**Background**

A supply service for remote huts and survey camps carries food, medicine and spares beyond the end of the road. Battery drones of useful size come back too soon, and the huts have no mains power for charging. The service needs a petrol-electric hybrid cargo drone with six rotors. Its crews drive it to the road's end in a pickup and fly it from grass or gravel.

**Goals**

- Carry 15 kg in a box of up to 400 x 400 x 300 mm, slung under the body and clear of the ground.
- Hover for at least 30 minutes with full load and fuel.
- If the engine stops, leave at least 5 minutes of powered flight for landing.
- Give a total thrust of at least twice the greatest take-off weight, for gusts.
- Pack for the road, with propellers on, into 2.0 m length, 1.0 m width and 1.05 m height.
- Change between packed and ready to fly by hand, with no tools and no loose pieces.

**Constraints**

- Take-off mass: 80 kg at most, with load and fuel.
- The engine-driven supply gives 11 kW continuously.
- The electrical system is 51.8 V nominal, to suit the service's chargers.
- Landings of up to 3 g at full mass.
- Air from -10 to 40 °C, dust and light rain.
- Fifty aircraft a year.
- The maker is a small machine shop. It cuts no injection moulds or press tools, and its fitters assemble with hand tools.

The designer's answer:

## What 80 kg asks of six rotors

At 80 kg each rotor carries 80 x 9.81 / 6 = 131 N in hover. Twice the weight needs 262 N, so I size rotors, arms and frame for a peak of 300 N.

With propellers 1,036 mm across and 70% rotor efficiency, hover at sea level takes about 1.5 kW a shaft. At 87% for motor and controller that is 10.3 kW in all, just inside the 11 kW supply on paper; 40 °C air makes it 10.7 kW, and what the discs' overlap costs is still to be measured. Propeller diameter therefore governs the layout.

## Fitting big propellers into a pickup

| Choice | Option | Result |
|---|---|---|
| Rotor planes | All above the arms | Side rotors stand 982 mm apart, so propellers shrink to about 940 mm. Hover rises to 10.3 x 1,036 / 940 = 11.4 kW: too much |
| | **Neighbours alternately above and below** | Discs overlap in plan, with over 100 mm of height between them |
| Arms | Rigid | 2.16 m long without blades: too long |
| | Detachable | Six loose arms |
| | **Folding** | Fits, and the leads stay connected |
| Side arms folded | Hanging down | 698 mm from pin to tip, with the pin about 612 mm up: hits the ground |
| | **Swung along the body into clips** | Front pair high, rear pair low |
| Tank | Upright above the engine | 916 + 295 mm: over 1.2 m high |
| | **Upright behind the rear cross brace** | Adds no height |

The nose and tail arms are shorter, 590 mm from pin to tip, and can hang with about 54 mm left above the ground. The load takes the space under the body, the engine the middle bay, and the battery a slot behind it.

The box hangs on two 25 mm straps looped round both load rails. From the rail to the edge of a 400 mm box, drawn up against the rails, a strap falls by only 11.5°. Should the other one fail at 3 g, it is pulled with 15 x 9.81 x 3 / (2 x sin 11.5°) = 1,110 N, over twice the load, and a weak strap could drop the box on someone. Each is therefore rated at 2,500 N. Its buckle end is glued to the right rail with an elastic adhesive, which only keeps it from sliding along: the loop carries the load. Its stitched tail can't leave the buckle, so the loops stay on the rails; without a box, their slack is wound round these.

## A frame that carries bending round the engine

Two 60 x 30 x 2 mm box rails run past the engine. Cross members, corner blocks, 2 mm trays below and 3 mm decks above close both ends. With all rotors at peak and the weight taken at the centre, each rail sees about 268 N·m at the engine bearer's bolts. There its section modulus is about 4,300 mm³, so the stress is 62 MPa, against a yield of 276 MPa. Crush sleeves let the long bolts be tightened without flattening the rails.

The arms are carbon tube, 50 x 47 mm. A side tube leaves its socket 528 mm from the rotor: 158 N·m / 2,690 mm³ = 59 MPa. Aluminium of the same section would add about 0.9 kg over six arms.

## Folds that stay shut

Each fold has an 8 mm pin beside the tube and a sleeve on an M60 x 3 thread. The sleeve wedges over a half-shell finger, and seven turns free it. The taper's half angle is 3.9°, shallow enough for friction to hold it; an O-ring adds drag.

- **Nose and tail.** Thrust closes the stop faces. The moment at the split is 300 N x 0.518 m = 155 N·m. Over 68 mm between pin and far edge, that loads the pin with about 2.3 kN, less whatever the sleeve takes.
- **Sides.** Their pins stand near upright, so 188 N·m acts across the hinge. Finger and sleeve must carry it, hence 7075-T6 for both halves of the fold, a 180° finger and a 5 mm fillet at its root. I estimate a local peak of 300 MPa against a yield of 503 MPa. The first fold must be proof-loaded, and its fatigue life worked out.

The hinge is set to drag with about 16 N·m, so a released arm stays where it is.

## Rotor drives that also hang upside down

| | Needed | Available |
|---|---|---|
| Hover torque | 6.0 N·m | 7 N·m rated |
| Torque at 300 N, 3,600 rpm | 13.7 N·m | 14 N·m peak |
| Current at 14 N·m | 139 A | 150 A controller |

Motors of 95 rpm/V drive the propellers directly. Three are inverted, so thrust pulls either way on the shaft. A shoulder and a circlip fix the upper 6202 bearing both ways; the lower 6002 floats on a wave spring. Both are bought with lip seals, as nothing else guards them from dust and rain.

The magnet ring is pressed on the aluminium bell with 0.08 mm. From 20 to -10 °C the fit loses 117 x 11e-6 x 30 = 0.04 mm, so 0.04 mm is left; the tolerances of ring and bell, still to be set, must total less.

## Fuel, reserve and heat

The bought generator set stands on four rubber mounts. The tank holds a little under 7 litres, about 5 kg. At an assumed 0.55 kg/kWh that gives some 50 minutes.

The 14-cell, 30 Ah battery stores 1.55 kWh. Four fifths of it gives 7 minutes at 10.3 kW.

A bright steel shield hangs 5 mm under the silencer and 20 mm above the left rail, which carries leads. (Left and right are as seen from ahead.)

## Pieces and how fifty sets are made

| Family | Material | Process and what it asks |
|---|---|---|
| Rails, end stubs, braces | 6061-T6 | Sawn stock; straight, drilled in jigs |
| Corner blocks, cross members | 6061-T6 | Milled from both sides; open pockets |
| Trays, decks | 6061-T6 | Laser-cut; flat |
| Fold roots and sockets | 7075-T6 | Turned, then milled |
| Lock sleeves, stator carriers, bells | 6061-T6 | Turned; seats that must align cut in one chucking |
| Motor mounts | 6061-T6 | Sawn from an extrusion; one constant section |
| Propeller hubs, straps | 7075-T6 | Milled; laser-cut and reamed |
| Skids with legs | 6061-T6 | Bent soft, then aged |
| Canopies, clips, tees, caps | PA12 | Sintered; no mould |
| Battery hangers | 5052-H32 | Laser-cut and bent |
| Fuel tank | HDPE | Rotationally moulded over blind inserts |
| Heat shield | Stainless 304 | Laser-cut |

Generator set, the motors' stators and magnet rings, controllers, blades, arm tubes, battery, flight controller, camera, connectors and load straps are bought.

## Leads through a moving joint

Two power leads and a signal lead reach each arm through the frame. They part at a keyed connector in the fold, then run in a conduit that slides inside the tube. Coils in the arm pay out as it folds. Each rotor has its own fuse on a board with two copper bus bars. The fuel hose runs under the frame, held by a clip.

## Building and servicing it

Legs and braces come first, with the load straps slid on before the rear brace closes their rails, then trays, rails, cross members, corner blocks and decks. Tank and fold roots follow. Each arm is built with its motor on the bench, then pinned on. Electronics, generator set, clips, battery and canopies go on next. Propellers are balanced on the bench and fitted last with four screws each. The battery lifts out after two thumb screws and its plug.

## Check against the brief

| Target | Verdict |
|---|---|
| 15 kg; box 400 x 400 x 300 mm | Room met: about 349 mm high, 469 mm between skids. Load rails at 3 g: 221 N x 478 mm / 4 / 375 mm³ = 70 MPa; their nylon tees are to be tested. Two captive straps carry the box; there is no platform |
| Take-off mass 80 kg | Not shown yet: 49 kg dry design mass + 15 + 5 = 69 kg, but adding up the pieces gives nearer 56 kg dry, so 76 kg. Complete the mass list before release; weigh the first |
| Thrust twice the weight | To be measured: 1,800 N / 785 N = 2.3 rests on the assumed 70% and leaves out the discs' overlap. The torque margin is thin; test it, and change propeller or motor if it falls short |
| 11 kW; 51.8 V | 51.8 V met: 14 x 3.7 V. The set is sold as 11 kW; its maker must confirm that as continuous at 40 °C |
| 30 minutes' hover | To be tested; estimate 50 |
| 5 minutes after engine stop | To be tested; estimate 7 |
| Packed 2.0 x 1.0 x 1.05 m | Not met yet (step 2 below): folded, it measures about 1.74 x 0.87 x 0.92 m, but the width is over the tail propeller's folded blades, and swung straight they span 1,036 mm |
| By hand, no loose pieces | No piece comes loose. Handwork is open: the blade holds (step 2 below) are missing, and the torque that sets and frees a sleeve must be worked out. On each side the front arm must fold before the rear |
| 3 g landing | Open. Level, the legs see 146 MPa where they leave their sockets, even without help from brace or skid. On one skid that doubles to 292 MPa, over the yield of 276: work out the braces' share, or thicken legs and sockets. Welded sockets and engine travel to be tested |
| -10 to 40 °C, dust, light rain | All to be tested. Dust and rain not met yet (step 1 below): both canopies are open toward the middle bay |
| Fifty a year, small shop | No injection moulds or press tools; tank mould and extrusion die are bought in. Assembly hours with hand tools are to be worked out |

Weak spots:

- The intake boot clears the right rail by 3 mm. I estimate 2.8 mm of travel at 3 g with starting torque, so a harder landing will touch. A slimmer boot or higher engine feet must give more room before release.
- Burning the fuel moves the centre of mass by about 5 x 318 / 70 = 23 mm, which the rotors must trim.

Still to be done, as the model that follows has none of it; both hold up its release:

1. Wall off both canopies from the middle bay, with seals round the leads, and test whether the electronics stay cool enough at 40 °C. To be worked out: the front wall would stand 20 mm from the generator's air inlets, and the rear one must leave the battery's leads enough slack to draw the plug.
2. Give each arm a captive hold, worked by hand, that keeps the rotor and its folded blades from turning. Only pivot friction holds the folded blades and the motors have no brakes, so a blade could swing out on the road and hit someone. To be worked out: the side blades point past the arm's tip, the nose's lie back along the arm and the tail's make a V round the tank, so one kind of hold won't do for all six; and none may reach a propeller in flight.

design.py (build123d, millimetres) builds the pieces and their assembly, and ends with product, the parts list, where each made piece names the folder of its shop programs. Its other words: bodies: what moves as one, the first standing still; joins: how the copies of a body hold; joints: a tree, each at 0 in the pose drawn; stops: copies that meet at the end of a range; loops: pins that close a linkage; cables: drawn only; order: each copy with the way it comes from, and how far; show: about six seconds of the product at work; carries: the load of its use; yearly: how many are made in a year; spec: the ratings, loads, sizes and flows of such a product; drives: what moves each axis; tools: tool points with their payload; balances: it walks, flies, swims or balances. Part 1 of 4:

FILE: design.py
"""Petrol-electric hybrid transport hexacopter: nose toward -y, skids on z = 0."""

from functools import cache
from math import atan, cos, degrees, pi, radians, sin, tan

from build123d import *


CLEAR = {3: 3.4, 4: 4.5, 5: 5.5, 6: 6.6, 8: 9}  # clearance holes, ISO 273 medium
PITCH = {3: 0.5, 4: 0.7, 5: 0.8, 6: 1}
LEAD_IN = 0.5
RIVET_NUT = (6, 6.9, 0.5, 7.8, 4.5)  # M4: hole, head, its height, depth when set, length of thread
SIDES = (1, -1)
UP = (Align.CENTER, Align.CENTER, Align.MIN)
DOWN = (Align.CENTER, Align.CENTER, Align.MAX)

# ---- Frame. Its pieces have z = 0 at half the rails' height, and are drawn for the corner at +x, +y.
FRAME_Z, FRAME_H = 654, 60
HALF_H = FRAME_H / 2
BODY_X, FRAME_END = 172, 286
RAIL_W, RAIL_WALL = 30, 2
CRUSH_D, CRUSH_WALL, CRUSH_HOLE = 10, 2, 10.2  # sleeves round the bolts in a rail
RAIL_X = BODY_X - RAIL_W / 2
RAIL_IN = BODY_X - RAIL_W
SOCKET_BOLTS_Y, END_BOLT_Y = (146, 204), 270
PORT_Y, PORT_L, PORT_H = 226, 28, 40  # cable port through both walls of a rail
BEARER_Y, BEARER_W, BEARER_T = 66, 25, 8
TRAY_T, DECK_T = 2, 3
TRAY_Z, DECK_Z = -HALF_H - TRAY_T, HALF_H + DECK_T  # outer faces
PLATE_START = 134
CROSS_W, CROSS_HUMP_R, CROSS_FILLET = 44, 33, 7
CROSS_Y = FRAME_END - CROSS_W / 2
CROSS_WINDOWS, CROSS_WINDOW_H = ((33, 82), (87, 136)), 49
CROSS_SCREWS = [(126, 251), (126, 277), (62, 277)]
CORNER = [(BODY_X, 164), (253, 189), (217, 278), (BODY_X, 284)]
CORNER_SCREWS = [(-9, -38), (-9, 38), (-72, -34.5), (-36, 56), (-8, 0)]  # along and across the arm
CORNER_WALL, CORNER_FILLET, CORNER_TAP, STUB_FILLET = 16, 7, 12, 1
CORNER_BAY = [(-CORNER_WALL, -39), (-56, -38), (-66, -26), (-100, -26), (-100, 46), (-CORNER_WALL, 46)]
AERIAL_AT = (194, 216)
SMA_D, SMA_PITCH, SMA_HOLE, SMA_FLATS, SMA_NUT_H, SMA_THREAD, SMA_TAIL = 6.35, 0.706, 6.5, 8, 2, 11, 10  # SMA bulkhead jack, 1/4-36
GROMMET_LIP = 2
DECK_PORT = (90, 212, 20)  # x, y and diameter, for the flight controller's leads

# ---- Arms. An arm's X runs from its root to its tip.
WHEELBASE = 2012
TUBE_D, TUBE_BORE = 50, 47
SEAT_D, TUBE_SEAT_D = TUBE_D + 0.4, TUBE_D + 0.2  # room for epoxy round a drawn stub (0.25 over at most), and round the ground carbon tube
END_ROOT_Y, END_ROOT_Z, END_RISE = 430, 24.5, 7
END_REACH = round((WHEELBASE / 2 - END_ROOT_Y) / cos(radians(END_RISE)))
SIDE_ROOT, SIDE_SWEEP, SIDE_REACH = (235, 233.5), 22, 688
STUB_BORE, END_STUB_L, STUB_PORT_X, STUB_PORT_D = 44, 190, -99, 24
END_STUB_SCREW_X, STUB_HOLE_D = -167, 5.2  # the screws' tips pin the bonded stubs
CROSS_AXIS_Z = END_ROOT_Z - (END_ROOT_Y - CROSS_Y) * tan(radians(END_RISE))
CROSS_SPOT_Z, CROSS_SPOT_D = 31, 12

# ---- Fold: the pin lies along Y, under the split; the sleeve wedges over the root's finger.
SKEW, SIDE_FOLD, END_FOLD = 18.5, 116, 90 + END_RISE
SPLIT_X, PIN_Z, PIN_D = 62, -42, 8
ROOT_D, ROOT_SEAT, ROOT_COLLAR_D, ROOT_SCREW_X = 61, 44, 64, 16
ROOT_FLAT, ROOT_FLAT_D, ROOT_LIP_D, ROOT_LIP_L, BORE_CHAMFER = 30, 12, 65, 5, 1
FINGER_END, FINGER_TIP_D, FINGER_BORE, FINGER_Z, FINGER_FILLET = 98, 61, 54, 0, 5  # a half shell, as the side arms load it sideways
EAR_R, EAR_IN, EAR_OUT, EAR_LOW, EAR_CORNER, EAR_ROUND, EAR_FILLET, SLOT_Z = 8, 10, 20.5, -56, 3, 13, 9, -31
PIN_L, PIN_SPRING = 40, (14, 6.4, 1.5)  # DIN 6796, pressed flat; the shoulder is shorter than the fork, so the nut pinches the ears on the bushes' flanges
BUSH_BORE, BUSH_OD, BUSH_L, BUSH_FLANGE_D, BUSH_WALL = PIN_D + 0.04, 10, 7.5, 15, 1
TONGUE_W, TONGUE_L, TONGUE_CORNER, TONGUE_FILLET = 2 * (EAR_IN - BUSH_WALL), 12, 4, 6
HEEL_FILLET, BACK_FILLET = 3, 4  # where the tongue leaves the stop face and the spigot
TONGUE_BACK = SPLIT_X + TONGUE_L
STOP_PIN_D, STOP_PIN_WALL, STOP_PIN_DROP = 6, 1.2, 8
STOP_PIN_X = SPLIT_X - (EAR_R + STOP_PIN_D / 2 - STOP_PIN_DROP * cos(radians(END_FOLD))) / sin(radians(END_FOLD))
SPIGOT_D, SPIGOT_X, HEEL_D, TAIL_D, SOCKET_END = FINGER_BORE - 0.06, TONGUE_BACK + BACK_FILLET, 53, 56, 160
LOCK_M, LOCK_PITCH, LOCK_THREAD = 60, 3, (101, 135)
LOCK_CORE = round(LOCK_M - 1.082 * LOCK_PITCH, 2)
LOCK_RING_X, LOCK_RING_GROOVE_D, LOCK_RING_CORD = (144.5, 149), 60.2, 2.5  # an O-ring drags on the socket's tail, so that the sleeve can't shake loose
LEAD_GRIP_T, LEAD_GRIP_SQUEEZE, POWER_D, SIGNAL_D, CONDUIT_D = 4, 0.4, 5.5, 3, 15  # the leads in a fold
ARM_PLUG_SIZE, ARM_PLUG_Z, ARM_PLUG_X = (26, 14), -10.5, (24, 52, 68)  # back of the socket, mating face, back of the plug
TUBE_START, TUBE_PIN_X, TUBE_PIN_D, TUBE_PIN_HOLE = 100, 122, 5, 5.1
SLEEVE_X, SLEEVE_D, SLEEVE_NOSE_D, SLEEVE_THREAD_X = (80, 151), 70, 64, 104
TAPER_X = 76  # the sleeve can go 6 further before it meets the tongue, and the thread's play takes 4.4 at most
SLEEVE_PAD_X, SLEEVE_PAD_D, SLEEVE_RIM_X, SLEEVE_RIM_D = (86, 124), 80, (134, 141), 86
SLEEVE_NECK_D, LOBE_W, LOBE_FILLET = 71, 30, 9
LOCK_TURNS, LOCK_OFF_TURNS = 7, 28  # until the sleeve is off the finger, and off the socket

# ---- Pod: origin on the tube's axis under the shaft, Z toward the propeller.
TUBE_PAST, LEAD_HOLE_X, LEAD_HOLE_D = 62, -86, 18
MOUNT_L, MOUNT_R, MOUNT_BORE = 90, 28, TUBE_D + 0.05
FOOT_Z, FOOT_T, FOOT_W, FOOT_WEB_W, MOUNT_FILLET = 33, 5, 80, 36, 2
LUG_W, LUG_Z, SLIT_W, PINCH_Z, PINCH_X = 18, -43, 2, -35, (-26, 3, 32)
LUG_SLOPE = [(-MOUNT_L / 2, -MOUNT_R - 2), (-33, LUG_Z)]
WINDOW_X, WINDOW_L, WINDOW_W, WINDOW_Y = 22, 36, 6, 19
MOTOR_SCREWS = [(sx * 22, sy * 35) for sx in SIDES for sy in SIDES]
PILOT_D, PILOT_H, PILOT_SEAT_D, PILOT_SEAT_H, SCREW_WELL_D, SCREW_WELL_Z = 37.95, 1.5, 38, 2, 14, 27.5
BASE_D, BASE_TOP, SHOULDER_D, STATOR_BORE, COLUMN_TOP = 112, 40, 56, 50, 73  # inside of the motor
COLUMN_D = STATOR_BORE - 0.04  # the stator is bonded on
VENT_D, VENT_R, VENT_ANGLES, LEAD_SLOT_W, LEAD_SLOT_X = 18, 43, (0, 30, 90, 148, 212, 270, 330), 20, -40
PHASE_D, PHASE_PITCH = POWER_D, 6.5
SHAFT_D, SHAFT_SEAT_D, SHAFT_PRESS, SHAFT_HEAD_D, SHAFT_HEAD_H, SHAFT_TAP = 15, 16, 0.03, 19.96, 3, 14
SHAFT_WASHER = (6.4, 17, 3)  # DIN 6340
LOW_BEARING, LOW_BEARING_Z, CARRIER_BORE = (32, 9, 20.4), 35, 26  # 6002: outside, width, inner ring
LOW_SEAT_D = LOW_BEARING[0] + 0.02  # G6: the outer ring slides
PRELOAD_SPRING, PRELOAD_GAP = (31.4, 27, 0.4), 2  # outside, inside, strip; 3.5 high when free
TOP_BEARING, TOP_BEARING_Z = (35, 11, 21.4), 58  # 6202
TOP_SEAT_D = TOP_BEARING[0] - 0.02  # N7, with retaining compound for when the aluminium is warm
TOP_BEARING_END = TOP_BEARING_Z + TOP_BEARING[1]
CIRCLIP_D, CIRCLIP_T, CIRCLIP_GROOVE_W = 37, 1.5, 1.6  # DIN 472
SPACER_D, SPACER_BORE = 19, SHAFT_D + 0.1
STATOR_D, STATOR_Z, STATOR_H, STATOR_TEETH, MAGNETS = 111, 49, 18, 36, 40
BELL_D, RING_BORE, RING_Z, AIR_GAP = 120, 117, (44, 72), 0.5
LID_TOP, LID_T, LID_BORE, LID_SPIGOT, RING_PRESS = 84, 3, 113, 4.5, 0.08  # the press outlasts a frost of -20 C
LID_BOSS_D, LID_BOSS_Z, LID_NOSE_D, LID_TIP_HOLE = 46, 74, 21, 7
LID_SLOTS, LID_SLOT_D, LID_SLOT_R, LID_SLOT_TOP = 20, 14, 61, 77
HUB_T, HUB_WAIST, HUB_END_R, HUB_BORE, HUB_SINK_D, HUB_SINK_DEPTH = 12, (44, 36), 12, 20, 10, 3
HUB_SCREWS = [(sx * 10, sy * 13) for sx in SIDES for sy in SIDES]
HUB_TOP = LID_TOP + HUB_T
PIVOT_R, PIVOT_D, PIVOT_L, PIVOT_SINK, THRUST_T = 40, 8, 25, 3, 1.6  # the bolt's shoulder stands in the hub
PIVOT_HOLES = [(0, s * PIVOT_R) for s in SIDES]
SHOULDER_HEAD, SHOULDER_RELIEF, SHOULDER_NECK_D, SHOULDER_THREAD = (13, 5.5), 2, 4.58, (2.6, 11)  # ISO 7379; the thread from the shoulder's end
DISC, DISC_GAP = (16, 8.2, 0.6, 1.05), 1.5  # DIN 2093 B, two in series; in this gap they press with 370 N
SHIM = (8.1, 14, 1)  # DIN 988, chosen from 0.1 to 2 for each blade to set that gap
STRAP_T, STRAP_W, STRAP_WAIST = 4, 20, 9  # a driver passes the waist to the hub screws
STRAP_Z = HUB_TOP - PIVOT_SINK + PIVOT_L - STRAP_T
BLADE_ROOT_T = STRAP_Z - DISC_GAP - SHIM[2] - 2 * THRUST_T - HUB_TOP
BLADE_Z = HUB_TOP + THRUST_T + BLADE_ROOT_T / 2
BLADE_ROOT_R, BLADE_SWING, PUSHER_SWING = 13, (-130.5, 151.5), (-145.5, 139.5)  # until a blade meets the hub, the strap or its fellow
# radius, leading edge, trailing edge, thickness, pitch angle
BLADE_ROWS = [(56, 12, -12, 9, 0), (70, 16, -19, 9, 8), (90, 22, -29, 9, 15), (115, 28, -37, 9, 17), (145, 33, -43, 8.5, 16.5),
              (180, 34, -44, 8, 15), (220, 31, -40, 7.5, 13.5), (265, 25, -33, 6.5, 12), (315, 21, -27, 5.5, 10), (370, 20, -24, 5, 8.5),
              (425, 17, -22, 4.2, 7.5), (475, 13, -17, 3.4, 7), (518, 8, -9, 2.4, 6)]
ESC_X, ESC_W, ESC_Z, ESC_EAR_Y, ESC_EAR_Z = (-192, -72), 50, (21, 66), 29.5, (26.5, 30.5)
BAND_X, BAND_W, BAND_T, BAND_TOP, BAND_WEB_Z = (-156, -103), 15, 3, 25, 4
CAP_X, CAP_D, CAP_BOSS_D, CAP_BOSS_END, LAMP_D = (47, 66), 56, 32, 71, 18

# ---- Arm clip
CLIP_Y, CLIP_T, CLIP_POCKET, CLIP_FOOT_T, CLIP_FOOT_W, CLIP_FOOT_H = 130, 14, 3, 6, 44, 56
CLIP_SCREWS = [(sy * 15, sz * 18) for sy in SIDES for sz in SIDES]
CLIP_OUTLINE = [(3, -28), (32, -27), (124, 77), (162, 79), (162, 166), (120, 166), (31, 32), (3, 28)]  # from the rail's face
PAD_L, PAD_W, PAD_T, PAD_START, PAD_GAP = 7, 10, 3, 6.5, 48.4

# ---- Canopies, both drawn toward +y
SHELL_T, GASKET_T, GASKET_W, STANDOFF_D, STANDOFF_H = 2, 6, 14, 8, 4  # on its standoffs a canopy squeezes its foam by a third
SKIRT_Z, SKIRT_Y = -HALF_H + STANDOFF_H, FRAME_END + 2
# y, half width, top of the side, shoulder x and z, half width of the ridge at its foot and top, its z
NOSE_ROWS = [(180, 172, 64, 82, 101, 58, 39, 136), (294, 172, 66, 82, 101, 58, 39, 136), (301, 172, 65, 82, 100, 58, 39, 135),
             (308, 170, 64, 81, 98, 58, 39, 132), (378, 138, 47, 74, 62, 57, 41, 92), (391, 125, 44, 72, 55, 57, 41, 84), (398, 106, 42, 70, 51, 57, 41, 80)]
NOSE_END, NOSE_FRAME = 402, (100, 100)
TAIL_Y, TAIL_CREASE, TAIL_TOP, TAIL_LOW, TAIL_R = (228, 384), 329, 84, 58, 54
TAIL_NOTCH = [(78, 220), (78, 258), (48, 291)]
GLAND_W, GLAND_T, GLAND_TOP, GLAND_R, GLAND_HOLE, GLAND_SCREW_X = 82, 9, 51, 16, (19.6, 54), 30
GLAND_Y = {"nose": NOSE_END - GLAND_T / 2, "tail": TAIL_Y[1] + 2 - GLAND_T / 2}
CANOPY_SCREWS = {"nose": [(163, 303), (104, 390)], "tail": [(164, 303), (112, 376)]}
INSERT_D, INSERT_L = 4, 4

# ---- Landing gear
SKID_X, SKID_Z, SKID_CORNER_Y = 251, 23, 356
SPLAY, RAKE = 9, 17
LEG_D, LEG_WALL, BRACE_D, BRACE_WALL = 25, 2, 20, 1.5
FOOT_D, FOOT_R, FOOT_START, FOOT_END = 46, 62, 230, 104  # the last along the leg
RING_Y, RING_L, RING_D, RING_BORE_D = 186, 20, 33, LEG_D - 0.6
SOCKET_T, SOCKET_W, SOCKET_L, SOCKET_D, SOCKET_TUBE_L, SOCKET_BOLT = 8, 38, 76, 30, 46, 30
BRACE_Z, BRACE_GAP, LOAD_RAIL_X = 362, 16, 101
TEE_L, TEE_D, TEE_BRANCH_L, TEE_BRANCH_D, TEE_BOLTS, TEE_BRANCH_BOLT = 62, 31, 42, 25, (-22, 22), 32
SMALL_TEE_L, SMALL_TEE_D, SMALL_TEE_BRANCH_L, SMALL_TEE_BOLT, LOAD_RAIL_GAP = 48, 26, 36, 19, 12
SMALL_TEE_BACK, SMALL_TEE_SPOT = 13.5, 12.5  # flat back and spot faces, from the brace's axis
PRINT_GAP = 0.2
LOAD_STRAP_Y, LOAD_STRAP_W, LOAD_STRAP_T = 100, 25, 5  # the last over four turns of webbing
LEG_WAY = Vector(-sin(radians(SPLAY)) * cos(radians(RAKE)), -sin(radians(RAKE)), cos(radians(SPLAY)) * cos(radians(RAKE)))
LEG_CORNER = Vector(SKID_X, SKID_CORNER_Y, SKID_Z)
SOCKET_Z = FRAME_Z + TRAY_Z - SOCKET_T
LEG_TOP, LEG_BRACE = (SOCKET_Z - SKID_Z) / LEG_WAY.Z, (BRACE_Z - SKID_Z) / LEG_WAY.Z
LEG_END = round(LEG_TOP - 8)
MITRE = LEG_WAY.get_angle(Vector(0, 0, 1))
TEE_ANGLE = LEG_WAY.get_angle(Vector(-1, 0, 0))
BRACE_TWIST = degrees(atan(LEG_WAY.Y / LEG_WAY.Z))
BRACE_X, BRACE_Y, _ = LEG_CORNER + LEG_WAY * LEG_BRACE
BRACE_L, LOAD_RAIL_L = round(2 * (BRACE_X - BRACE_GAP)), round(2 * (BRACE_Y - LOAD_RAIL_GAP))

# ---- Battery, tank and electrics
BATTERY_W, BATTERY_D, BATTERY_Y, BATTERY_Z, BATTERY_LOCK_Z, BATTERY_PLUG_Z = 182, 92, 180, (-159, 82), -62, 62
BATTERY_SOCKET, BATTERY_BOSS, BATTERY_LEAD_IN = (52, 12, 16), (18, 0.45), 6
BATTERY_KEY_X, BATTERY_KEY_W, BATTERY_KEY_D = 34, 8, 4  # tongues of the rear decks, in grooves that only the pack's back has
PLUG_W, PLUG_D, PLUG_Z, LATCH_W, LATCH_T, LATCH_Z, LATCH_REACH, LATCH_BARB = 64, 28, (-12, 15), 14, 1.5, 12, 8, 0.7
HANGER_T, HANGER_R, HANGER_K, HANGER_X = 2, 2, 0.38, BATTERY_W / 2 + 0.5  # inner face
HANGER_FLANGE_X, HANGER_FOOT_X, HANGER_SCREW_X, HANGER_SCREW_Y, HANGER_WINDOW = 122, 40, 112, 32, (-110, 20, 50, 4)
GUIDE_Y, GUIDE_W, GUIDE_Z = BATTERY_D / 2 + 0.5, 12, (-140, 24)  # the hangers' lips lead the pack to its screws
TANK_W, TANK_D, TANK_Z, TANK_R, TANK_EDGE, TANK_WALL = 284, 94, (238, 533), 38, 22, 3
NECK_D, NECK_H, NECK_PITCH, NECK_BORE, NECK_HOLE, NECK_FLANGE = 44, 22, 3, 36, 40, (49, 3)
FILLER_TILT, FILLER_BOSS_D, FILLER_BOSS_H, TANK_PANEL = 45, 62, 3, (150, 190, 386, 2)  # the filler leans out from under the tray
TANK_INSERTS_Z, TANK_INSERT_D, TANK_INSERT_L = (276, 496), 10, 12  # moulded in and blind, so that no hole passes the wall
UPRIGHT_W, UPRIGHT_T, TANK_SPACER_D, TANK_SWELL = 22, 5, 8, 0.025  # the tank floats on its spacers as petrol swells it
TANK_PAD_D, TANK_PAD_T, TANK_PAD_SET = 20, 2, 1.5
TANK_SPACER_L = UPRIGHT_T + 2 * TANK_PAD_SET
TANK_FRONT = BRACE_Y + SMALL_TEE_BACK + UPRIGHT_T + TANK_PAD_SET
TANK_Y = TANK_FRONT + TANK_D / 2
HOSE_D, HOSE_BORE, HOSE_CLIP_REACH, HOSE_CLIP_AXIS, HOSE_CLIP_T = 7, 4, 12, 5.8, 1.8
ELBOW_H, ELBOW_REACH, UNION_L, PROBE_X, PICKUP_GAP = 24, 14, 10, -13, 7
BOARD_L, BOARD_W, BOARD_T, BOARD_R, BOARD_Y, POST_H = 170, 74, 3, 4, 322, 12
BOARD_HOLES = [(79, -33), (79, 10)]
BOARD_Z = DECK_Z + POST_H
OUTPUTS_X, OUTPUT_Y, AUX_PADS = (38, 52, 66), (5, 14), (52, -32)  # plus, minus
BAR_Y, BAR_W, BAR_T, BAR_BOLT_X, BAR_END = (-19, 27), 16, 4, 95, 9  # plus, minus
MAIN_D, LUG_T, LUG_REACH, LUG_BARREL_D, GENERATOR_LUG_TURNS = 10, 2.4, 31, 10.6, (70, 20)  # 35 mm2 leads and their M8 lugs
COVER_L, COVER_GAP, COVER_H, COVER_SKIRT, COVER_T = 260, 1.5, 17, 4, 1.5
CONTROLLER_SIZE, CONTROLLER_Y, DAMPER_T = (96, 56, 26), 210, 6
SIGNAL_PLUG, COAX_PLUG, SOCKET_STUB = (8, 10, 16), (SMA_D, 9, 14), 6  # thread, outside, length: M8 x 1 (IEC 61076-2-104) and SMA
MODULE_SIZE, MODULE_AT, MODULE_SCREW_X, RADIO_JACKS = (62, 40, 20), (78, 332), 22, [(6, 14), (-24, 14)]
GRIP_AT, LANE_PITCH = (-131, 180), 11  # the generator's leads
LEAD_LANES, LEAD_Z = [GRIP_AT[0] + s * LANE_PITCH / 2 for s in SIDES], BOARD_Z + BOARD_T - LUG_BARREL_D / 2
CAMERA_AT, CAMERA_SIZE, CAMERA_TILT, CAMERA_LUG_W = (0, -358, 574), (90, 40, 28), 12, 22
CAMERA_WINDOWS, CAMERA_WINDOW_D = [(-32, 0), (0, -3), (32, 0)], 17
CAMERA_PIVOT, CAMERA_SCREW, CAMERA_CHEEK_T = 24, (21, 302), 5

# ---- Generator set: origin on the crankshaft
CRANK_Z, BUFFER_X, BUFFER_D, BUFFER_H, BUFFER_STUD, ENGINE_FOOT_T = 722, 84, 25, 20, 18, 8
ENGINE_FOOT_Z = FRAME_Z - HALF_H + BUFFER_H - CRANK_Z
CASE_W, CASE_Y, CASE_LOW, CASE_TOP, CRANK_D, DRUM_R = 136, (-90, 62), -76, 194, 20, 69
GENERATOR_Y, FAN_Y, INTAKE_Z = (-160, -90), (70, 110), 8
THROTTLE_X, THROTTLE_Y, THROTTLE_Z, THROTTLE_ARM, THROTTLE_SWING = 124, 20, 48, 20, 80
OUTLET_AT, OUTLET_SIZE, OUTLET_PLUG_L, OUTLET_PITCH, CONTROL_SOCKET, FUEL_INLET_Y = (-42, 90), (34, 8, 18), 22, 14, (-84, -22), 44
SILENCER_Z, SILENCER_STRAP_TOP = (-12, 185), 52
EXHAUST_D, EXHAUST_FLANGE_T = 44, 4
SHIELD_X, SHIELD_W, SHIELD_CORNER, SHIELD_ROUND = (-160, -74), 92, 18, 3
SHIELD_T, SHIELD_GAP, SHIELD_POST_D = 1, 5, 10  # air passes between the silencer and its heat shield
SHIELD_STUDS = [(x, s * 26) for x in (-120, -88) for s in SIDES]  # inboard of the rail
SHIELD_STUD_D, SHIELD_STUD_L, SHIELD_NUT = 5, 8, (8, 5.1)  # DIN 980: across flats, height
SHIELD_TOP = SILENCER_Z[0] - SHIELD_GAP
SHIELD_Z = SHIELD_TOP - SHIELD_T


def polygon(points, plane=Plane.XY, radius=0):
    """A face through these corners, all rounded by radius."""
    with BuildSketch(plane) as face:
        with BuildLine():
            Polyline(*points, close=True)
        make_face()
        if radius:
            fillet(face.vertices(), radius)
    return face.sketch


def both_sides(half):
    """An outline from its half at +x."""
    return [*half, *((-x, y) for x, y in reversed(half))]


def about_x(profile):
    """The half section of a turned piece from (x, diameter) pairs."""
    return polygon([(x, d / 2) for x, d in profile])


def about_z(profile):
    """The half section of a turned piece from (z, diameter) pairs."""
    return polygon([(d / 2, z) for z, d in profile], Plane.XZ)


def facing(at, way):
    """A place whose Z points that way."""
    return Plane(at, z_dir=way).location


def turned_about_x(angle):
    return Vector(0, -sin(radians(angle)), cos(radians(angle)))


def corner_to_frame(along, across):
    """A point of the corner block in the frame's plan."""
    a = radians(SIDE_SWEEP)
    return SIDE_ROOT[0] + along * cos(a) - across * sin(a), SIDE_ROOT[1] + along * sin(a) + across * cos(a)


def frame_to_corner(x, y):
    a, dx, dy = radians(SIDE_SWEEP), x - SIDE_ROOT[0], y - SIDE_ROOT[1]
    return dx * cos(a) + dy * sin(a), dy * cos(a) - dx * sin(a)


# ---- Where the arms stand: name, root, reach, roll of the fold, roll of the pod (180: inverted), fold angle
FRAME = Pos(0, 0, FRAME_Z)
ENDS = {"nose": FRAME * Rot(0, 0, 180), "tail": FRAME}
END_ROOT = Pos(0, END_ROOT_Y, END_ROOT_Z) * Rot(0, 0, 90) * Rot(0, -END_RISE, 0)


def side_root(sx, sy):
    return FRAME * Pos(sx * SIDE_ROOT[0], sy * SIDE_ROOT[1]) * Rot(0, 0, 90 - sx * (90 - sy * SIDE_SWEEP))


ARMS = [("nose", ENDS["nose"] * END_ROOT, END_REACH, 0, 0, END_FOLD),
        ("tail", ENDS["tail"] * END_ROOT, END_REACH, 0, 180, END_FOLD),
        ("front right", side_root(1, -1), SIDE_REACH, 90 + SKEW, 180, SIDE_FOLD),
        ("front left", side_root(-1, -1), SIDE_REACH, -90 - SKEW, 180, SIDE_FOLD),
        ("rear right", side_root(1, 1), SIDE_REACH, SKEW - 90, 0, SIDE_FOLD),
        ("rear left", side_root(-1, 1), SIDE_REACH, 90 - SKEW, 0, SIDE_FOLD)]
ROOTS = [root for _, root, *_ in ARMS]
FOLDS = [root * Rot(roll, 0, 0) for _, root, _, roll, _, _ in ARMS]
PODS = [root * Pos(reach, 0, 0) * Rot(roll, 0, 0) for _, root, reach, _, roll, _ in ARMS]
INVERTED = [roll == 180 for *_, roll, _ in ARMS]
CLIP_HOME = Pos(BODY_X, CLIP_Y, 0)
FOLDED = (FRAME * CLIP_HOME).inverse() * FOLDS[2] * Pos(SPLIT_X, 0, PIN_Z) * Rot(0, SIDE_FOLD, 0) * Pos(0, 0, -PIN_Z)


def in_clip(place):
    """That place, slid along the folded arm into the clip's middle plane."""
    return place * Pos(-place.position.Y / Plane(place).x_dir.Y, 0, 0)


CLIP_SEAT = in_clip(FOLDED)
CLIP_PADS = [in_clip(FOLDED * Pos(0, s * PAD_GAP / 2, PAD_START + PAD_L / 2)) * Rot(-s * 90, 0, 0) for s in SIDES]


# ---- Frame

RAIL_BOLTS = [s * y for s in SIDES for y in (BEARER_Y, *SOCKET_BOLTS_Y, END_BOLT_Y)]
RAIL_CLIP_HOLES = [(s * CLIP_Y + y, z) for s in SIDES for y, z in CLIP_SCREWS]


def rail_ports():
    with BuildSketch(Plane.YZ) as ports:
        with Locations((PORT_Y, 0), (-PORT_Y, 0)):
            SlotOverall(PORT_H, PORT_L, rotation=90)
    return ports.sketch


def make_rail():
    with BuildPart() as rail:
        with BuildSketch(Plane.XZ):
            Rectangle(RAIL_W, FRAME_H)
            Rectangle(RAIL_W - 2 * RAIL_WALL, FRAME_H - 2 * RAIL_WALL, mode=Mode.SUBTRACT)
        extrude(amount=FRAME_END, both=True)
        with Locations(*[(0, y) for y in RAIL_BOLTS]):
            Hole(CLEAR[5] / 2)
            Cylinder(CRUSH_HOLE / 2, HALF_H, align=UP, mode=Mode.SUBTRACT)
        extrude(rail_ports(), amount=RAIL_W, both=True, mode=Mode.SUBTRACT)
        with BuildSketch(Plane.YZ):
            with Locations(*RAIL_CLIP_HOLES):
                Circle(RIVET_NUT[0] / 2)
        extrude(amount=RAIL_W, mode=Mode.SUBTRACT)
    return rail.part


def make_crush_sleeve():
    return make_ring(CRUSH_D - 2 * CRUSH_WALL, CRUSH_D, FRAME_H - RAIL_WALL)


CROSS_HOME = Pos(0, CROSS_Y, 0)
CROSS_HOLES = [(s * x, y - CROSS_Y) for s in SIDES for x, y in CROSS_SCREWS]
CROSS_STUB = CROSS_HOME.inverse() * END_ROOT


def cross_section():
    with BuildSketch(Plane.XZ) as section:
        Rectangle(2 * RAIL_IN, FRAME_H)
        with Locations((0, CROSS_AXIS_Z)):
            Circle(CROSS_HUMP_R)
        fillet([v for v in section.vertices() if abs(v.X) < CROSS_HUMP_R and abs(v.Y - HALF_H) < 0.01], CROSS_FILLET)
        for near, far in CROSS_WINDOWS:
            with Locations(((near + far) / 2, 0), (-(near + far) / 2, 0)):
                RectangleRounded(far - near, CROSS_WINDOW_H, CROSS_FILLET, mode=Mode.SUBTRACT)
    return section.sketch


def make_cross_member():
    with BuildPart() as member:
        extrude(cross_section(), amount=CROSS_W / 2, both=True)
        with Locations(*CROSS_HOLES):
            Hole(5 / 2)
        with Locations(CROSS_STUB * Pos(END_STUB_SCREW_X, 0, 0)):
            Cylinder(SEAT_D / 2, 2 * CROSS_W, rotation=(0, 90, 0), mode=Mode.SUBTRACT)
            Cylinder(5 / 2, FRAME_H, align=UP, mode=Mode.SUBTRACT)
            with Locations((0, 0, CROSS_SPOT_Z)):
                Cylinder(CROSS_SPOT_D / 2, FRAME_H, align=UP, mode=Mode.SUBTRACT)
    return member.part


def corner_outline():
    front, (_, near), (_, far), back = (frame_to_corner(*p) for p in CORNER)
    with BuildSketch() as outline:
        add(polygon([front, (0, near), (0, far), back]))
        add(polygon(CORNER_BAY, radius=CORNER_FILLET), mode=Mode.SUBTRACT)
    return outline.sketch


def make_corner_block():
    """One with its stub, and symmetric about its middle plane, so one piece serves all four corners."""
    with BuildPart() as block:
        extrude(corner_outline(), amount=HALF_H, both=True)
        revolve(about_x([(0, 0), (0, TUBE_D), (ROOT_SEAT - LEAD_IN, TUBE_D), (ROOT_SEAT, TUBE_D - 2 * LEAD_IN), (ROOT_SEAT, 0)]), Axis.X)
        fillet([e for e in block.edges().filter_by(GeomType.CIRCLE) if abs(e.radius - TUBE_D / 2) < 0.01 and e.arc_center.X < 1], STUB_FILLET)
        with Locations(facing((-CORNER_WALL, 0, 0), (1, 0, 0))):
            Cylinder(STUB_BORE / 2, CORNER_WALL + ROOT_SEAT, align=UP, mode=Mode.SUBTRACT)
        with Locations(*[facing((ROOT_SCREW_X, 0, 0), turned_about_x(s * SKEW)) for s in SIDES]):
            Hole(STUB_HOLE_D / 2)  # drilled for either side
        for s in SIDES:
            with Locations(*[facing((x, y, s * HALF_H), (0, 0, s)) for x, y in CORNER_SCREWS]):
                Cylinder(5 / 2, CORNER_TAP, align=DOWN, mode=Mode.SUBTRACT)
                Cylinder((5 - PITCH[5]) / 2, CORNER_TAP + 3, align=DOWN, mode=Mode.SUBTRACT)
    return block.part


BLOCK_SCREWS = [corner_to_frame(*p) for p in CORNER_SCREWS]
PLATE_SCREWS = [*BLOCK_SCREWS, *CROSS_SCREWS]
PLATE_HOLES = [(x, y, CLEAR[5]) for x, y in (*PLATE_SCREWS, *((RAIL_X, y) for y in (*SOCKET_BOLTS_Y, END_BOLT_Y)))]
PLATE_WING = [(BODY_X, PLATE_START), *CORNER]
NOSE_PLAN = [(half, y) for y, half, *_ in NOSE_ROWS[2:]]


def mirrored(holes):
    return [(s * x, *rest) for s in SIDES for x, *rest in holes]


def plate(outline, holes, thickness):
    """A laser-cut plate on z = 0; holes are (x, y, diameter)."""
    with BuildPart() as flat:
        with BuildSketch():
            add(outline)
            for x, y, d in holes:
                with Locations((x, y)):
                    Circle(d / 2, mode=Mode.SUBTRACT)
        extrude(amount=thickness)
    return flat.part


def cover_holes(end):
    return [(x, y, CLEAR[3]) for x, y in (*CANOPY_SCREWS[end], (GLAND_SCREW_X, GLAND_Y[end]))]


AERIAL_HOLES = mirrored([(*AERIAL_AT, SMA_HOLE)])
FRONT_TRAY_PORT = (0, CAMERA_SCREW[1] + 24, 12)  # for the camera's lead
REAR_TRAY_PORT = (PROBE_X, round(TANK_Y), FRONT_TRAY_PORT[2])  # for the fuel gauge's lead


def make_front_tray():
    half = [(RAIL_IN - 6, NOSE_ROWS[0][0]), (RAIL_IN - 6, PLATE_START), *PLATE_WING, *NOSE_PLAN, (NOSE_FRAME[0] / 2, NOSE_END + 1)]
    fittings = [*((MODULE_AT[0] + s * MODULE_SCREW_X, MODULE_AT[1], CLEAR[3]) for s in SIDES), (*CAMERA_SCREW, CLEAR[3])]
    return plate(polygon(both_sides(half), radius=2), [*mirrored(PLATE_HOLES + cover_holes("nose") + fittings), *AERIAL_HOLES, FRONT_TRAY_PORT], TRAY_T)


def make_rear_tray():
    slot_x, slot_y = HANGER_X + 12, BATTERY_Y + BATTERY_D / 2 + 6
    with BuildSketch() as outline:
        add(polygon(both_sides([(slot_x, slot_y), (slot_x, PLATE_START), *PLATE_WING, (BODY_X, TAIL_Y[1] + 3)])))
        fillet(outline.vertices().group_by(Axis.Y)[-1], TAIL_R + 3)
        fillet([v for v in outline.vertices() if v.Y < CORNER[-1][1] + 1], 2)
    return plate(outline.sketch, [*mirrored(PLATE_HOLES + cover_holes("tail")), REAR_TRAY_PORT], TRAY_T)


def make_front_deck():
    hump_x, hump_y = CROSS_HUMP_R - 3, FRAME_END - CROSS_W - 2
    half = [(RAIL_IN, NOSE_ROWS[0][0]), (RAIL_IN, PLATE_START), *PLATE_WING, (hump_x, FRAME_END), (hump_x, hump_y)]
    return plate(polygon(both_sides(half), radius=2), [*mirrored(PLATE_HOLES + [DECK_PORT]), *AERIAL_HOLES], DECK_T)


BOARD_POSTS = [(x, BOARD_Y + y) for x, y in BOARD_HOLES]
HANGER_SCREWS = [(HANGER_SCREW_X, BATTERY_Y + s * HANGER_SCREW_Y) for s in SIDES]
REAR_DECK_TAPS = [(x, y, 3) for x, y in (*BOARD_POSTS, *HANGER_SCREWS, (-GRIP_AT[0], GRIP_AT[1]))]


def make_rear_deck():
    """One of two; the other is turned over."""
    slot_x, slot_y, post_x, post_y = HANGER_X + 5, BATTERY_Y + BATTERY_D / 2 + 6, *BOARD_POSTS[1]
    inner, outer, tip = BATTERY_KEY_X - BATTERY_KEY_W / 2, BATTERY_KEY_X + BATTERY_KEY_W / 2, BATTERY_Y + BATTERY_D / 2 - BATTERY_KEY_D
    outline = [(slot_x, PLATE_START), *PLATE_WING, (post_x + 7, FRAME_END), (post_x + 7, post_y + 7), (post_x - 7, post_y + 7),
               (post_x - 7, FRAME_END), (inner, FRAME_END), (inner, tip), (outer, tip), (outer, slot_y), (slot_x, slot_y)]
    return plate(polygon(outline, radius=2), PLATE_HOLES + REAR_DECK_TAPS, DECK_T)


BEARER_HOLES = mirrored([(RAIL_X, 0, CLEAR[5]), (BUFFER_X, 0, CLEAR[6])])


def make_bearer():
    with BuildSketch() as outline:
        Rectangle(2 * BODY_X, BEARER_W)
    return plate(outline.sketch, BEARER_HOLES, BEARER_T)


def drilled_tube(d, bore, start, end, holes=()):
    """A tube along X. Holes are (x, angle from +Z about X, diameter), each through one wall."""
    with BuildPart() as tube:
        revolve(about_x([(start, bore), (start, d), (end, d), (end, bore)]), Axis.X)
        for x, angle, size in holes:
            with Locations(facing((x, 0, 0), turned_about_x(angle))):
                Cylinder(size / 2, d, align=UP, mode=Mode.SUBTRACT)
    return tube.part


def across(x, angle, d):
    """A hole through both walls."""
    return [(x, angle, d), (x, angle + 180, d)]


END_STUB_HOLES = [(END_STUB_SCREW_X, 0, STUB_HOLE_D), *across(ROOT_SCREW_X, 90, STUB_HOLE_D), (STUB_PORT_X, 90, STUB_PORT_D)]


def make_end_stub():
    return drilled_tube(TUBE_D, STUB_BORE, -END_STUB_L, ROOT_SEAT, END_STUB_HOLES)


def make_arm_tube(reach, pin_angles):
    holes = [(reach + LEAD_HOLE_X, 0, LEAD_HOLE_D), (reach, 90, 4.2), *(h for a in pin_angles for h in across(TUBE_PIN_X, a, TUBE_PIN_HOLE))]
    return drilled_tube(TUBE_D, TUBE_BORE, TUBE_START, reach + TUBE_PAST, holes)


# ---- Fold

ROOT_LIP = [(0, ROOT_LIP_D - 2), (1, ROOT_LIP_D), (ROOT_LIP_L, ROOT_LIP_D)]
ROOT_OUTSIDE = [*ROOT_LIP, (ROOT_LIP_L + 4, ROOT_D), (ROOT_SEAT, ROOT_D)]
FINGER_OUTSIDE = [(SPLIT_X + EAR_R, ROOT_COLLAR_D), (TAPER_X, ROOT_COLLAR_D), (FINGER_END, FINGER_TIP_D)]
FINGER_INSIDE = [(FINGER_END, FINGER_BORE + 2 * LEAD_IN), (FINGER_END - LEAD_IN, FINGER_BORE), (SPLIT_X, FINGER_BORE),
                 (SPLIT_X, STUB_BORE + 2 * BORE_CHAMFER), (SPLIT_X - 3 * BORE_CHAMFER, STUB_BORE)]
GRIP_SHOULDER = ROOT_SEAT + LEAD_GRIP_T - LEAD_GRIP_SQUEEZE
ROOT_INSIDE = [(GRIP_SHOULDER, STUB_BORE), (GRIP_SHOULDER, SEAT_D), (1, SEAT_D), (0, SEAT_D + 2)]


def taper_d(x):
    """Of the lock's wedge."""
    return round(ROOT_COLLAR_D - (ROOT_COLLAR_D - FINGER_TIP_D) * (x - TAPER_X) / (FINGER_END - TAPER_X), 3)


def knuckle_section(d, width, low, radius):
    """A round body with the knuckle under it, seen along the arm."""
    with BuildSketch(Plane.YZ) as section:
        Circle(d / 2)
        Rectangle(width, -low, align=(Align.CENTER, Align.MAX))
        fillet([v for v in section.vertices() if abs(abs(v.X) - width / 2) < 0.01 and v.Y > -d / 2], radius)
    return section.sketch


def make_fold_root():
    high, tip = PIN_Z + EAR_R, SPLIT_X + EAR_R
    with BuildPart() as root:
        revolve(about_x([*ROOT_OUTSIDE, (ROOT_SEAT, ROOT_COLLAR_D), *FINGER_OUTSIDE, *FINGER_INSIDE, *ROOT_INSIDE]), Axis.X)
        with BuildSketch(Plane.XZ):
            with Locations((SPLIT_X, FINGER_Z)):
                RectangleRounded(FINGER_END, ROOT_D, FINGER_FILLET, align=(Align.MIN, Align.MAX))
        extrude(amount=ROOT_D, both=True, mode=Mode.SUBTRACT)
        with BuildSketch(Plane.YZ.offset(ROOT_SEAT)):
            add(Plane.YZ.to_local_coords(knuckle_section(ROOT_COLLAR_D, 2 * EAR_OUT, PIN_Z, EAR_FILLET)))
            Circle(FINGER_BORE / 2, mode=Mode.SUBTRACT)
        extrude(amount=SPLIT_X - ROOT_SEAT)
        with BuildSketch(Plane.XZ) as ear:
            add(polygon([(ROOT_SEAT, EAR_LOW), (tip, EAR_LOW), (tip, high), (ROOT_SEAT, high)]))
            fillet(ear.vertices().group_by(Axis.X)[-1].sort_by(Axis.Y)[-1], EAR_CORNER)
            fillet(ear.vertices().group_by(Axis.X)[-1].sort_by(Axis.Y)[0], EAR_ROUND)
        extrude(amount=EAR_OUT, both=True)
        with Locations((SPLIT_X, 0, SLOT_Z)):
            Box(SPLIT_X, 2 * EAR_IN, ROOT_D, align=DOWN, mode=Mode.SUBTRACT)
        with Locations(facing((SPLIT_X, 0, PIN_Z), (0, 1, 0))):
            Hole(PIN_D / 2)
        with Locations(facing((STOP_PIN_X, 0, PIN_Z - STOP_PIN_DROP), (0, 1, 0))):
            Hole(STOP_PIN_D / 2)
        with Locations(*[facing((ROOT_SCREW_X, s * ROOT_FLAT, 0), (0, s, 0)) for s in SIDES]):
            Cylinder(ROOT_FLAT_D / 2, 5, align=UP, mode=Mode.SUBTRACT)
            Cylinder(5 / 2, 10, align=DOWN, mode=Mode.SUBTRACT)
    return root.part


def make_lead_grip():
    """A rubber disc, trapped between the stub's end and the fold root's shoulder, that holds the arm's socket."""
    with BuildSketch() as outline:
        Circle((SEAT_D + LEAD_GRIP_SQUEEZE) / 2)
        with Locations((0, ARM_PLUG_Z)):
            SlotOverall(*ARM_PLUG_SIZE, mode=Mode.SUBTRACT)
    return plate(outline.sketch, [], LEAD_GRIP_T)


def plug_section(x, grow, keyed=False):
    """Of the arm's plug and socket; a groove on one side keys them."""
    width, height = (size + 2 * grow for size in ARM_PLUG_SIZE)
    with BuildSketch(Plane.YZ.offset(x)) as section:
        with Locations((0, ARM_PLUG_Z)):
            SlotOverall(width, height)
            if keyed:
                with Locations((0, height / 2)):
                    Rectangle(-1.5 * grow, 4, mode=Mode.SUBTRACT)
    return section.sketch


def make_arm_socket():
    back, face, _ = ARM_PLUG_X
    with BuildPart() as socket:
        extrude(plug_section(back, 0), amount=face - back)
        for x in (ROOT_SEAT - 2, ROOT_SEAT + LEAD_GRIP_T):
            extrude(plug_section(x, 1), amount=2)  # lips on both sides of the grip
        extrude(plug_section(face, -1.9, keyed=True), amount=-12, mode=Mode.SUBTRACT)
    return socket.part


def make_arm_plug():
    """Its back clips on the conduit; a finger reaches it when the arm is folded."""
    _, face, back = ARM_PLUG_X
    with BuildPart() as plug:
        extrude(plug_section(face, 0), amount=back - face - 6)
        extrude(plug_section(face, -2, keyed=True), amount=-11)
        with Locations(facing((back, 0, ARM_PLUG_Z), (1, 0, 0))):
            Cylinder(CONDUIT_D / 2 + 1, 7, align=DOWN)
    return plug.part


SOCKET_SPIGOT = [(SPIGOT_X, SPIGOT_D), (FINGER_END, SPIGOT_D), (LOCK_THREAD[0], LOCK_M)]
SOCKET_TAIL = [(LOCK_THREAD[1] - 2, LOCK_M), (LOCK_THREAD[1], TAIL_D), (SOCKET_END - 3, TAIL_D), (SOCKET_END, TAIL_D - 2)]  # a smooth land and a lead-in for the O-ring

SOCKET_INSIDE = [(SOCKET_END, TUBE_SEAT_D + 2 * LEAD_IN), (SOCKET_END - LEAD_IN, TUBE_SEAT_D), (TUBE_START, TUBE_SEAT_D), (TUBE_START, TUBE_BORE),
                 (SPLIT_X + BORE_CHAMFER, TUBE_BORE), (SPLIT_X, TUBE_BORE + 2 * BORE_CHAMFER)]


def make_fold_socket():
    low, high, heel = PIN_Z - EAR_R, PIN_Z + EAR_R, SPLIT_X - EAR_R
    with BuildPart() as socket:
        with BuildSketch(Plane.YZ.offset(SPLIT_X)):
            add(Plane.YZ.to_local_coords(knuckle_section(HEEL_D, TONGUE_W, low, TONGUE_FILLET)))
            Circle(TUBE_SEAT_D / 2, mode=Mode.SUBTRACT)
        extrude(amount=SPIGOT_X - SPLIT_X)
        with BuildSketch():
            with Locations((TONGUE_BACK, SPIGOT_D / 2)):
                RectangleRounded(TONGUE_L, SPIGOT_D, BACK_FILLET, align=(Align.MIN, Align.MIN))
        revolve(axis=Axis.X, mode=Mode.SUBTRACT)
        revolve(about_x([(SPLIT_X, HEEL_D), (SPIGOT_X, HEEL_D), *SOCKET_SPIGOT, *SOCKET_TAIL, *SOCKET_INSIDE]), Axis.X)
        with BuildSketch(Plane.XZ) as tongue:
            add(polygon([(SPLIT_X, PIN_Z), (SPLIT_X, high), (heel, high), (heel, PIN_Z)]))
            fillet(tongue.vertices().group_by(Axis.X)[0].sort_by(Axis.Y)[-1], TONGUE_CORNER)
            with Locations((SPLIT_X, PIN_Z)):
                Circle(EAR_R)
        extrude(amount=TONGUE_W / 2, both=True)
        fillet(socket.edges().sort_by_distance((SPLIT_X, 0, high))[0], HEEL_FILLET)
        with Locations(facing((SPLIT_X, 0, PIN_Z), (0, 1, 0))):
            Hole(BUSH_OD / 2)
        with Locations(facing((TUBE_PIN_X, 0, 0), (0, 1, 0))):
            Hole(TUBE_PIN_HOLE / 2)
    return socket.part


SLEEVE_OUTSIDE = [(SLEEVE_X[0], SLEEVE_D - 2), (SLEEVE_PAD_X[0], SLEEVE_PAD_D), (SLEEVE_PAD_X[1], SLEEVE_PAD_D), (SLEEVE_PAD_X[1], SLEEVE_NECK_D),
                  (SLEEVE_RIM_X[0], SLEEVE_NECK_D), (SLEEVE_RIM_X[0], SLEEVE_RIM_D), (SLEEVE_RIM_X[1] - 2, SLEEVE_RIM_D), (SLEEVE_RIM_X[1], SLEEVE_D - 1),
                  (SLEEVE_X[1], SLEEVE_NOSE_D)]
SLEEVE_LIP = [(SLEEVE_X[1], LOCK_CORE), (LOCK_RING_X[1], LOCK_CORE), (LOCK_RING_X[1], LOCK_RING_GROOVE_D), (LOCK_RING_X[0], LOCK_RING_GROOVE_D)]
SLEEVE_INSIDE = [(LOCK_RING_X[0], LOCK_M), (SLEEVE_THREAD_X, LOCK_M), *((x, taper_d(x)) for x in (SLEEVE_THREAD_X, SLEEVE_X[0]))]


def sleeve_section():
    """The barrel with its two grip lobes."""
    with BuildSketch(Plane.YZ) as section:
        Circle(SLEEVE_D / 2)
        Rectangle(LOBE_W, SLEEVE_RIM_D + 20)
        fillet([v for v in section.vertices() if abs(abs(v.X) - LOBE_W / 2) < 0.01 and abs(v.Y) < SLEEVE_D / 2], LOBE_FILLET)
    return section.sketch


def make_lock_sleeve():
    with BuildPart() as sleeve:
        revolve(about_x(SLEEVE_OUTSIDE + SLEEVE_LIP + SLEEVE_INSIDE), Axis.X)
        extrude(sleeve_section(), amount=SOCKET_END, mode=Mode.INTERSECT)
    return sleeve.part


@cache
def make_arm_clip():
    """The high clip on the right; turned over, it is the low one."""
    seat = CLIP_SEAT.position
    with BuildPart() as clip:
        with BuildSketch(Plane.XZ) as web:
            add(polygon(CLIP_OUTLINE))
            fillet([v for v in web.vertices() if (v.X, v.Y) in (CLIP_OUTLINE[1], CLIP_OUTLINE[2], CLIP_OUTLINE[5], CLIP_OUTLINE[6])], 24)
            fillet(web.vertices().group_by(Axis.X)[-1], 2)
        extrude(amount=CLIP_T / 2, both=True)
        with BuildSketch(Plane.XZ) as pockets:
            add(polygon([(12, -22), (29, -22), (140, 102), (124, 162), (35, 28), (12, 23)]))
            with Locations((seat.X, seat.Z)):
                Circle(TUBE_D / 2 + 11, mode=Mode.SUBTRACT)
            with Locations(Pos(72, 58) * Rot(0, 0, 52)):
                Rectangle(240, 2.5, mode=Mode.SUBTRACT)
                with GridLocations(34, 0, 4, 1):
                    Rectangle(2.5, 70, rotation=-28, mode=Mode.SUBTRACT)
        for s in SIDES:
            extrude(Pos(0, s * CLIP_T / 2) * pockets.sketch, amount=CLIP_POCKET, both=True, mode=Mode.SUBTRACT)
        with BuildSketch(Plane.YZ):
            RectangleRounded(CLIP_FOOT_W, CLIP_FOOT_H, 4)
            with Locations(*CLIP_SCREWS):
                Circle(CLEAR[4] / 2, mode=Mode.SUBTRACT)
        extrude(amount=CLIP_FOOT_T)
        with Locations(*[facing((0, y, z), (1, 0, 0)) for y, z in CLIP_SCREWS]):
            Cylinder(RIVET_NUT[1] / 2 + 0.4, RIVET_NUT[2], align=UP, mode=Mode.SUBTRACT)
        with BuildSketch(Plane(CLIP_SEAT * Rot(0, 90, 0))):
            Circle(TUBE_D / 2 + 0.02)
            with Locations((-TUBE_D / 2 + 4, 0)):
                Rectangle(TUBE_D, PAD_GAP + 2 * PAD_T)
        extrude(amount=TUBE_D, both=True, mode=Mode.SUBTRACT)
    return clip.part


def make_left_arm_clip():
    return mirror(make_arm_clip(), Plane.YZ)


def make_clip_pad():
    with BuildPart() as pad:
        Box(PAD_W, PAD_L, PAD_T, align=UP)
    return pad.part


# ---- Pod

def mount_section():
    """The extruded section: a ring round the tube, the motor's foot and the pinch lug."""
    with BuildSketch(Plane.YZ) as section:
        Circle(MOUNT_R)
        add(polygon(both_sides([(FOOT_WEB_W / 2, 0), (FOOT_WEB_W / 2, FOOT_Z - FOOT_T), (FOOT_W / 2, FOOT_Z - FOOT_T), (FOOT_W / 2, FOOT_Z)])))
        Rectangle(LUG_W, -LUG_Z, align=(Align.CENTER, Align.MAX))
        fillet([v for v in section.vertices() if abs(v.X) in (FOOT_WEB_W / 2, LUG_W / 2)], MOUNT_FILLET)
    return section.sketch


def mount_windows():
    with BuildSketch(Plane.XZ) as windows:
        with Locations((WINDOW_X, 0), (-WINDOW_X, 0)):
            SlotOverall(WINDOW_L, WINDOW_W, rotation=90)
    return windows.sketch


def make_motor_mount():
    with BuildPart() as mount:
        extrude(mount_section(), amount=MOUNT_L / 2, both=True)
        Cylinder(MOUNT_BORE / 2, MOUNT_L, rotation=(0, 90, 0), mode=Mode.SUBTRACT)
        with BuildSketch(Plane.XY.offset(FOOT_Z)):
            Rectangle(2 * MOUNT_L, 2 * FOOT_W)
            Circle(BASE_D / 2, mode=Mode.SUBTRACT)
        extrude(amount=-FOOT_T, mode=Mode.SUBTRACT)
        with Locations((0, 0, FOOT_Z)):
            Cylinder(PILOT_SEAT_D / 2, PILOT_SEAT_H, align=DOWN, mode=Mode.SUBTRACT)
            Cylinder(SCREW_WELL_D / 2, FOOT_Z - SCREW_WELL_Z, align=DOWN, mode=Mode.SUBTRACT)
        extrude(polygon([*LUG_SLOPE, (-MOUNT_L / 2, LUG_Z)], Plane.XZ), amount=LUG_W, both=True, mode=Mode.SUBTRACT)
        with Locations(*MOTOR_SCREWS):
            Hole(CLEAR[4] / 2)
        Box(MOUNT_L, SLIT_W, -LUG_Z, align=DOWN, mode=Mode.SUBTRACT)
        with Locations(*[facing((x, 0, PINCH_Z), (0, 1, 0)) for x in PINCH_X]):
            Cylinder(CLEAR[4] / 2, LUG_W, align=UP, mode=Mode.SUBTRACT)
            Cylinder(4 / 2, LUG_W, align=DOWN, mode=Mode.SUBTRACT)
        with Locations(facing((0, 0, 0), (0, -1, 0))):
            Cylinder(4 / 2, FOOT_W, align=UP, mode=Mode.SUBTRACT)
        for s in SIDES:
            extrude(Pos(0, s * WINDOW_Y) * mount_windows(), amount=MOUNT_R, dir=(0, s, 0), mode=Mode.SUBTRACT)
    return mount.part


CARRIER_OUTSIDE = [(COLUMN_TOP, COLUMN_D - 2), (COLUMN_TOP - 1, COLUMN_D), (STATOR_Z, COLUMN_D), (STATOR_Z, SHOULDER_D), (BASE_TOP, SHOULDER_D),
                   (BASE_TOP, BASE_D - 2), (BASE_TOP - 1, BASE_D), (FOOT_Z, BASE_D)]
CARRIER_FOOT = [(FOOT_Z - PILOT_H, PILOT_D - 2 * LEAD_IN), (FOOT_Z - PILOT_H + LEAD_IN, PILOT_D), (FOOT_Z, PILOT_D)]
PRELOAD_Z = LOW_BEARING_Z - PRELOAD_GAP
CARRIER_INSIDE = [(COLUMN_TOP, TOP_BEARING[0] + 2 * LEAD_IN), (COLUMN_TOP - LEAD_IN, TOP_SEAT_D), (TOP_BEARING_Z, TOP_SEAT_D),
                  (TOP_BEARING_Z, LOW_BEARING[0] + LEAD_IN), (TOP_BEARING_Z - LEAD_IN, LOW_SEAT_D),
                  (PRELOAD_Z, LOW_SEAT_D), (PRELOAD_Z, CARRIER_BORE), (FOOT_Z - PILOT_H + LEAD_IN, CARRIER_BORE), (FOOT_Z - PILOT_H, CARRIER_BORE + 2 * LEAD_IN)]
VENTS = [(VENT_R * cos(radians(a)), VENT_R * sin(radians(a))) for a in VENT_ANGLES]


def make_stator_carrier():
    """The upper bearing is held both ways by a shoulder and a circlip; the lower one floats on a wave spring."""
    with BuildPart() as carrier:
        revolve(about_z(CARRIER_OUTSIDE + CARRIER_FOOT[::-1] + CARRIER_INSIDE[::-1]), Axis.Z)
        with Locations((0, 0, TOP_BEARING_END)):
            Cylinder(CIRCLIP_D / 2, CIRCLIP_GROOVE_W, align=UP, mode=Mode.SUBTRACT)
        with Locations(*MOTOR_SCREWS):
            Hole(4 / 2)
        with Locations(*VENTS):
            Hole(VENT_D / 2)
        with BuildSketch():
            SlotCenterPoint((-BASE_D / 2, 0), (LEAD_SLOT_X, 0), LEAD_SLOT_W)
        extrude(amount=BASE_TOP, mode=Mode.SUBTRACT)
    return carrier.part


def make_stator():
    """Laminations with a coil on each tooth."""
    yoke_r, shoe_r = STATOR_BORE / 2 + 14, STATOR_D / 2 - 1.5
    with BuildPart() as stator:
        with BuildSketch(Plane.XY.offset(STATOR_Z)):
            Circle(STATOR_D / 2)
            with PolarLocations((yoke_r + STATOR_D / 2) / 2 + 1, STATOR_TEETH, start_angle=180 / STATOR_TEETH):
                Rectangle(STATOR_D / 2 - yoke_r, 1.2, mode=Mode.SUBTRACT)
            Circle(STATOR_BORE / 2, mode=Mode.SUBTRACT)
        extrude(amount=STATOR_H)
        with Locations((0, 0, STATOR_Z + STATOR_H / 2)), PolarLocations((yoke_r + shoe_r) / 2, STATOR_TEETH):
            Box(shoe_r - yoke_r - 2, 5.6, STATOR_H + 8)
    return stator.part


def make_magnet_ring():
    inner = STATOR_D / 2 + AIR_GAP
    with BuildPart() as ring:
        revolve(about_z([(RING_Z[0], RING_BORE), (RING_Z[0], BELL_D), (RING_Z[1], BELL_D), (RING_Z[1], RING_BORE)]), Axis.Z)
        with Locations((0, 0, STATOR_Z + STATOR_H / 2)), PolarLocations(inner + 1.5, MAGNETS):
            Box(3, 7, STATOR_H)
    return ring.part


LID_RIM_Z = RING_Z[1] - LID_SPIGOT
LID_OUTSIDE = [(LID_RIM_Z, RING_BORE - 1), (LID_RIM_Z + LEAD_IN, RING_BORE + RING_PRESS), (RING_Z[1], RING_BORE + RING_PRESS), (RING_Z[1], BELL_D),
               (LID_TOP - 2, BELL_D), (LID_TOP, BELL_D - 4)]
LID_NOSE = [(TOP_BEARING_END, LID_NOSE_D), (LID_BOSS_Z, LID_NOSE_D), (LID_BOSS_Z, LID_BOSS_D)]


def make_bell():
    with BuildPart() as bell:
        revolve(about_z([*LID_OUTSIDE, (LID_TOP, SHAFT_SEAT_D + 2 * LEAD_IN), (LID_TOP - LEAD_IN, SHAFT_SEAT_D), (TOP_BEARING_END, SHAFT_SEAT_D), *LID_NOSE,
                         (LID_TOP - LID_T, LID_BOSS_D), (LID_TOP - LID_T, LID_BORE), (LID_RIM_Z, LID_BORE)]), Axis.Z)
        with Locations((0, 0, LID_SLOT_TOP)), PolarLocations(LID_SLOT_R, LID_SLOTS):
            Cylinder(LID_SLOT_D / 2, LID_SLOT_TOP - RING_Z[1], align=DOWN, mode=Mode.SUBTRACT)  # air slots, above the unbroken spigot
        with Locations(*HUB_SCREWS):
            Hole(5 / 2)
        with Locations(*PIVOT_HOLES):
            Hole(LID_TIP_HOLE / 2)  # for the blade bolts' tips
    return bell.part


SHAFT_END = LOW_BEARING_Z + 0.8  # short of the inner rings' stack at any tolerance, so that the washer clamps it
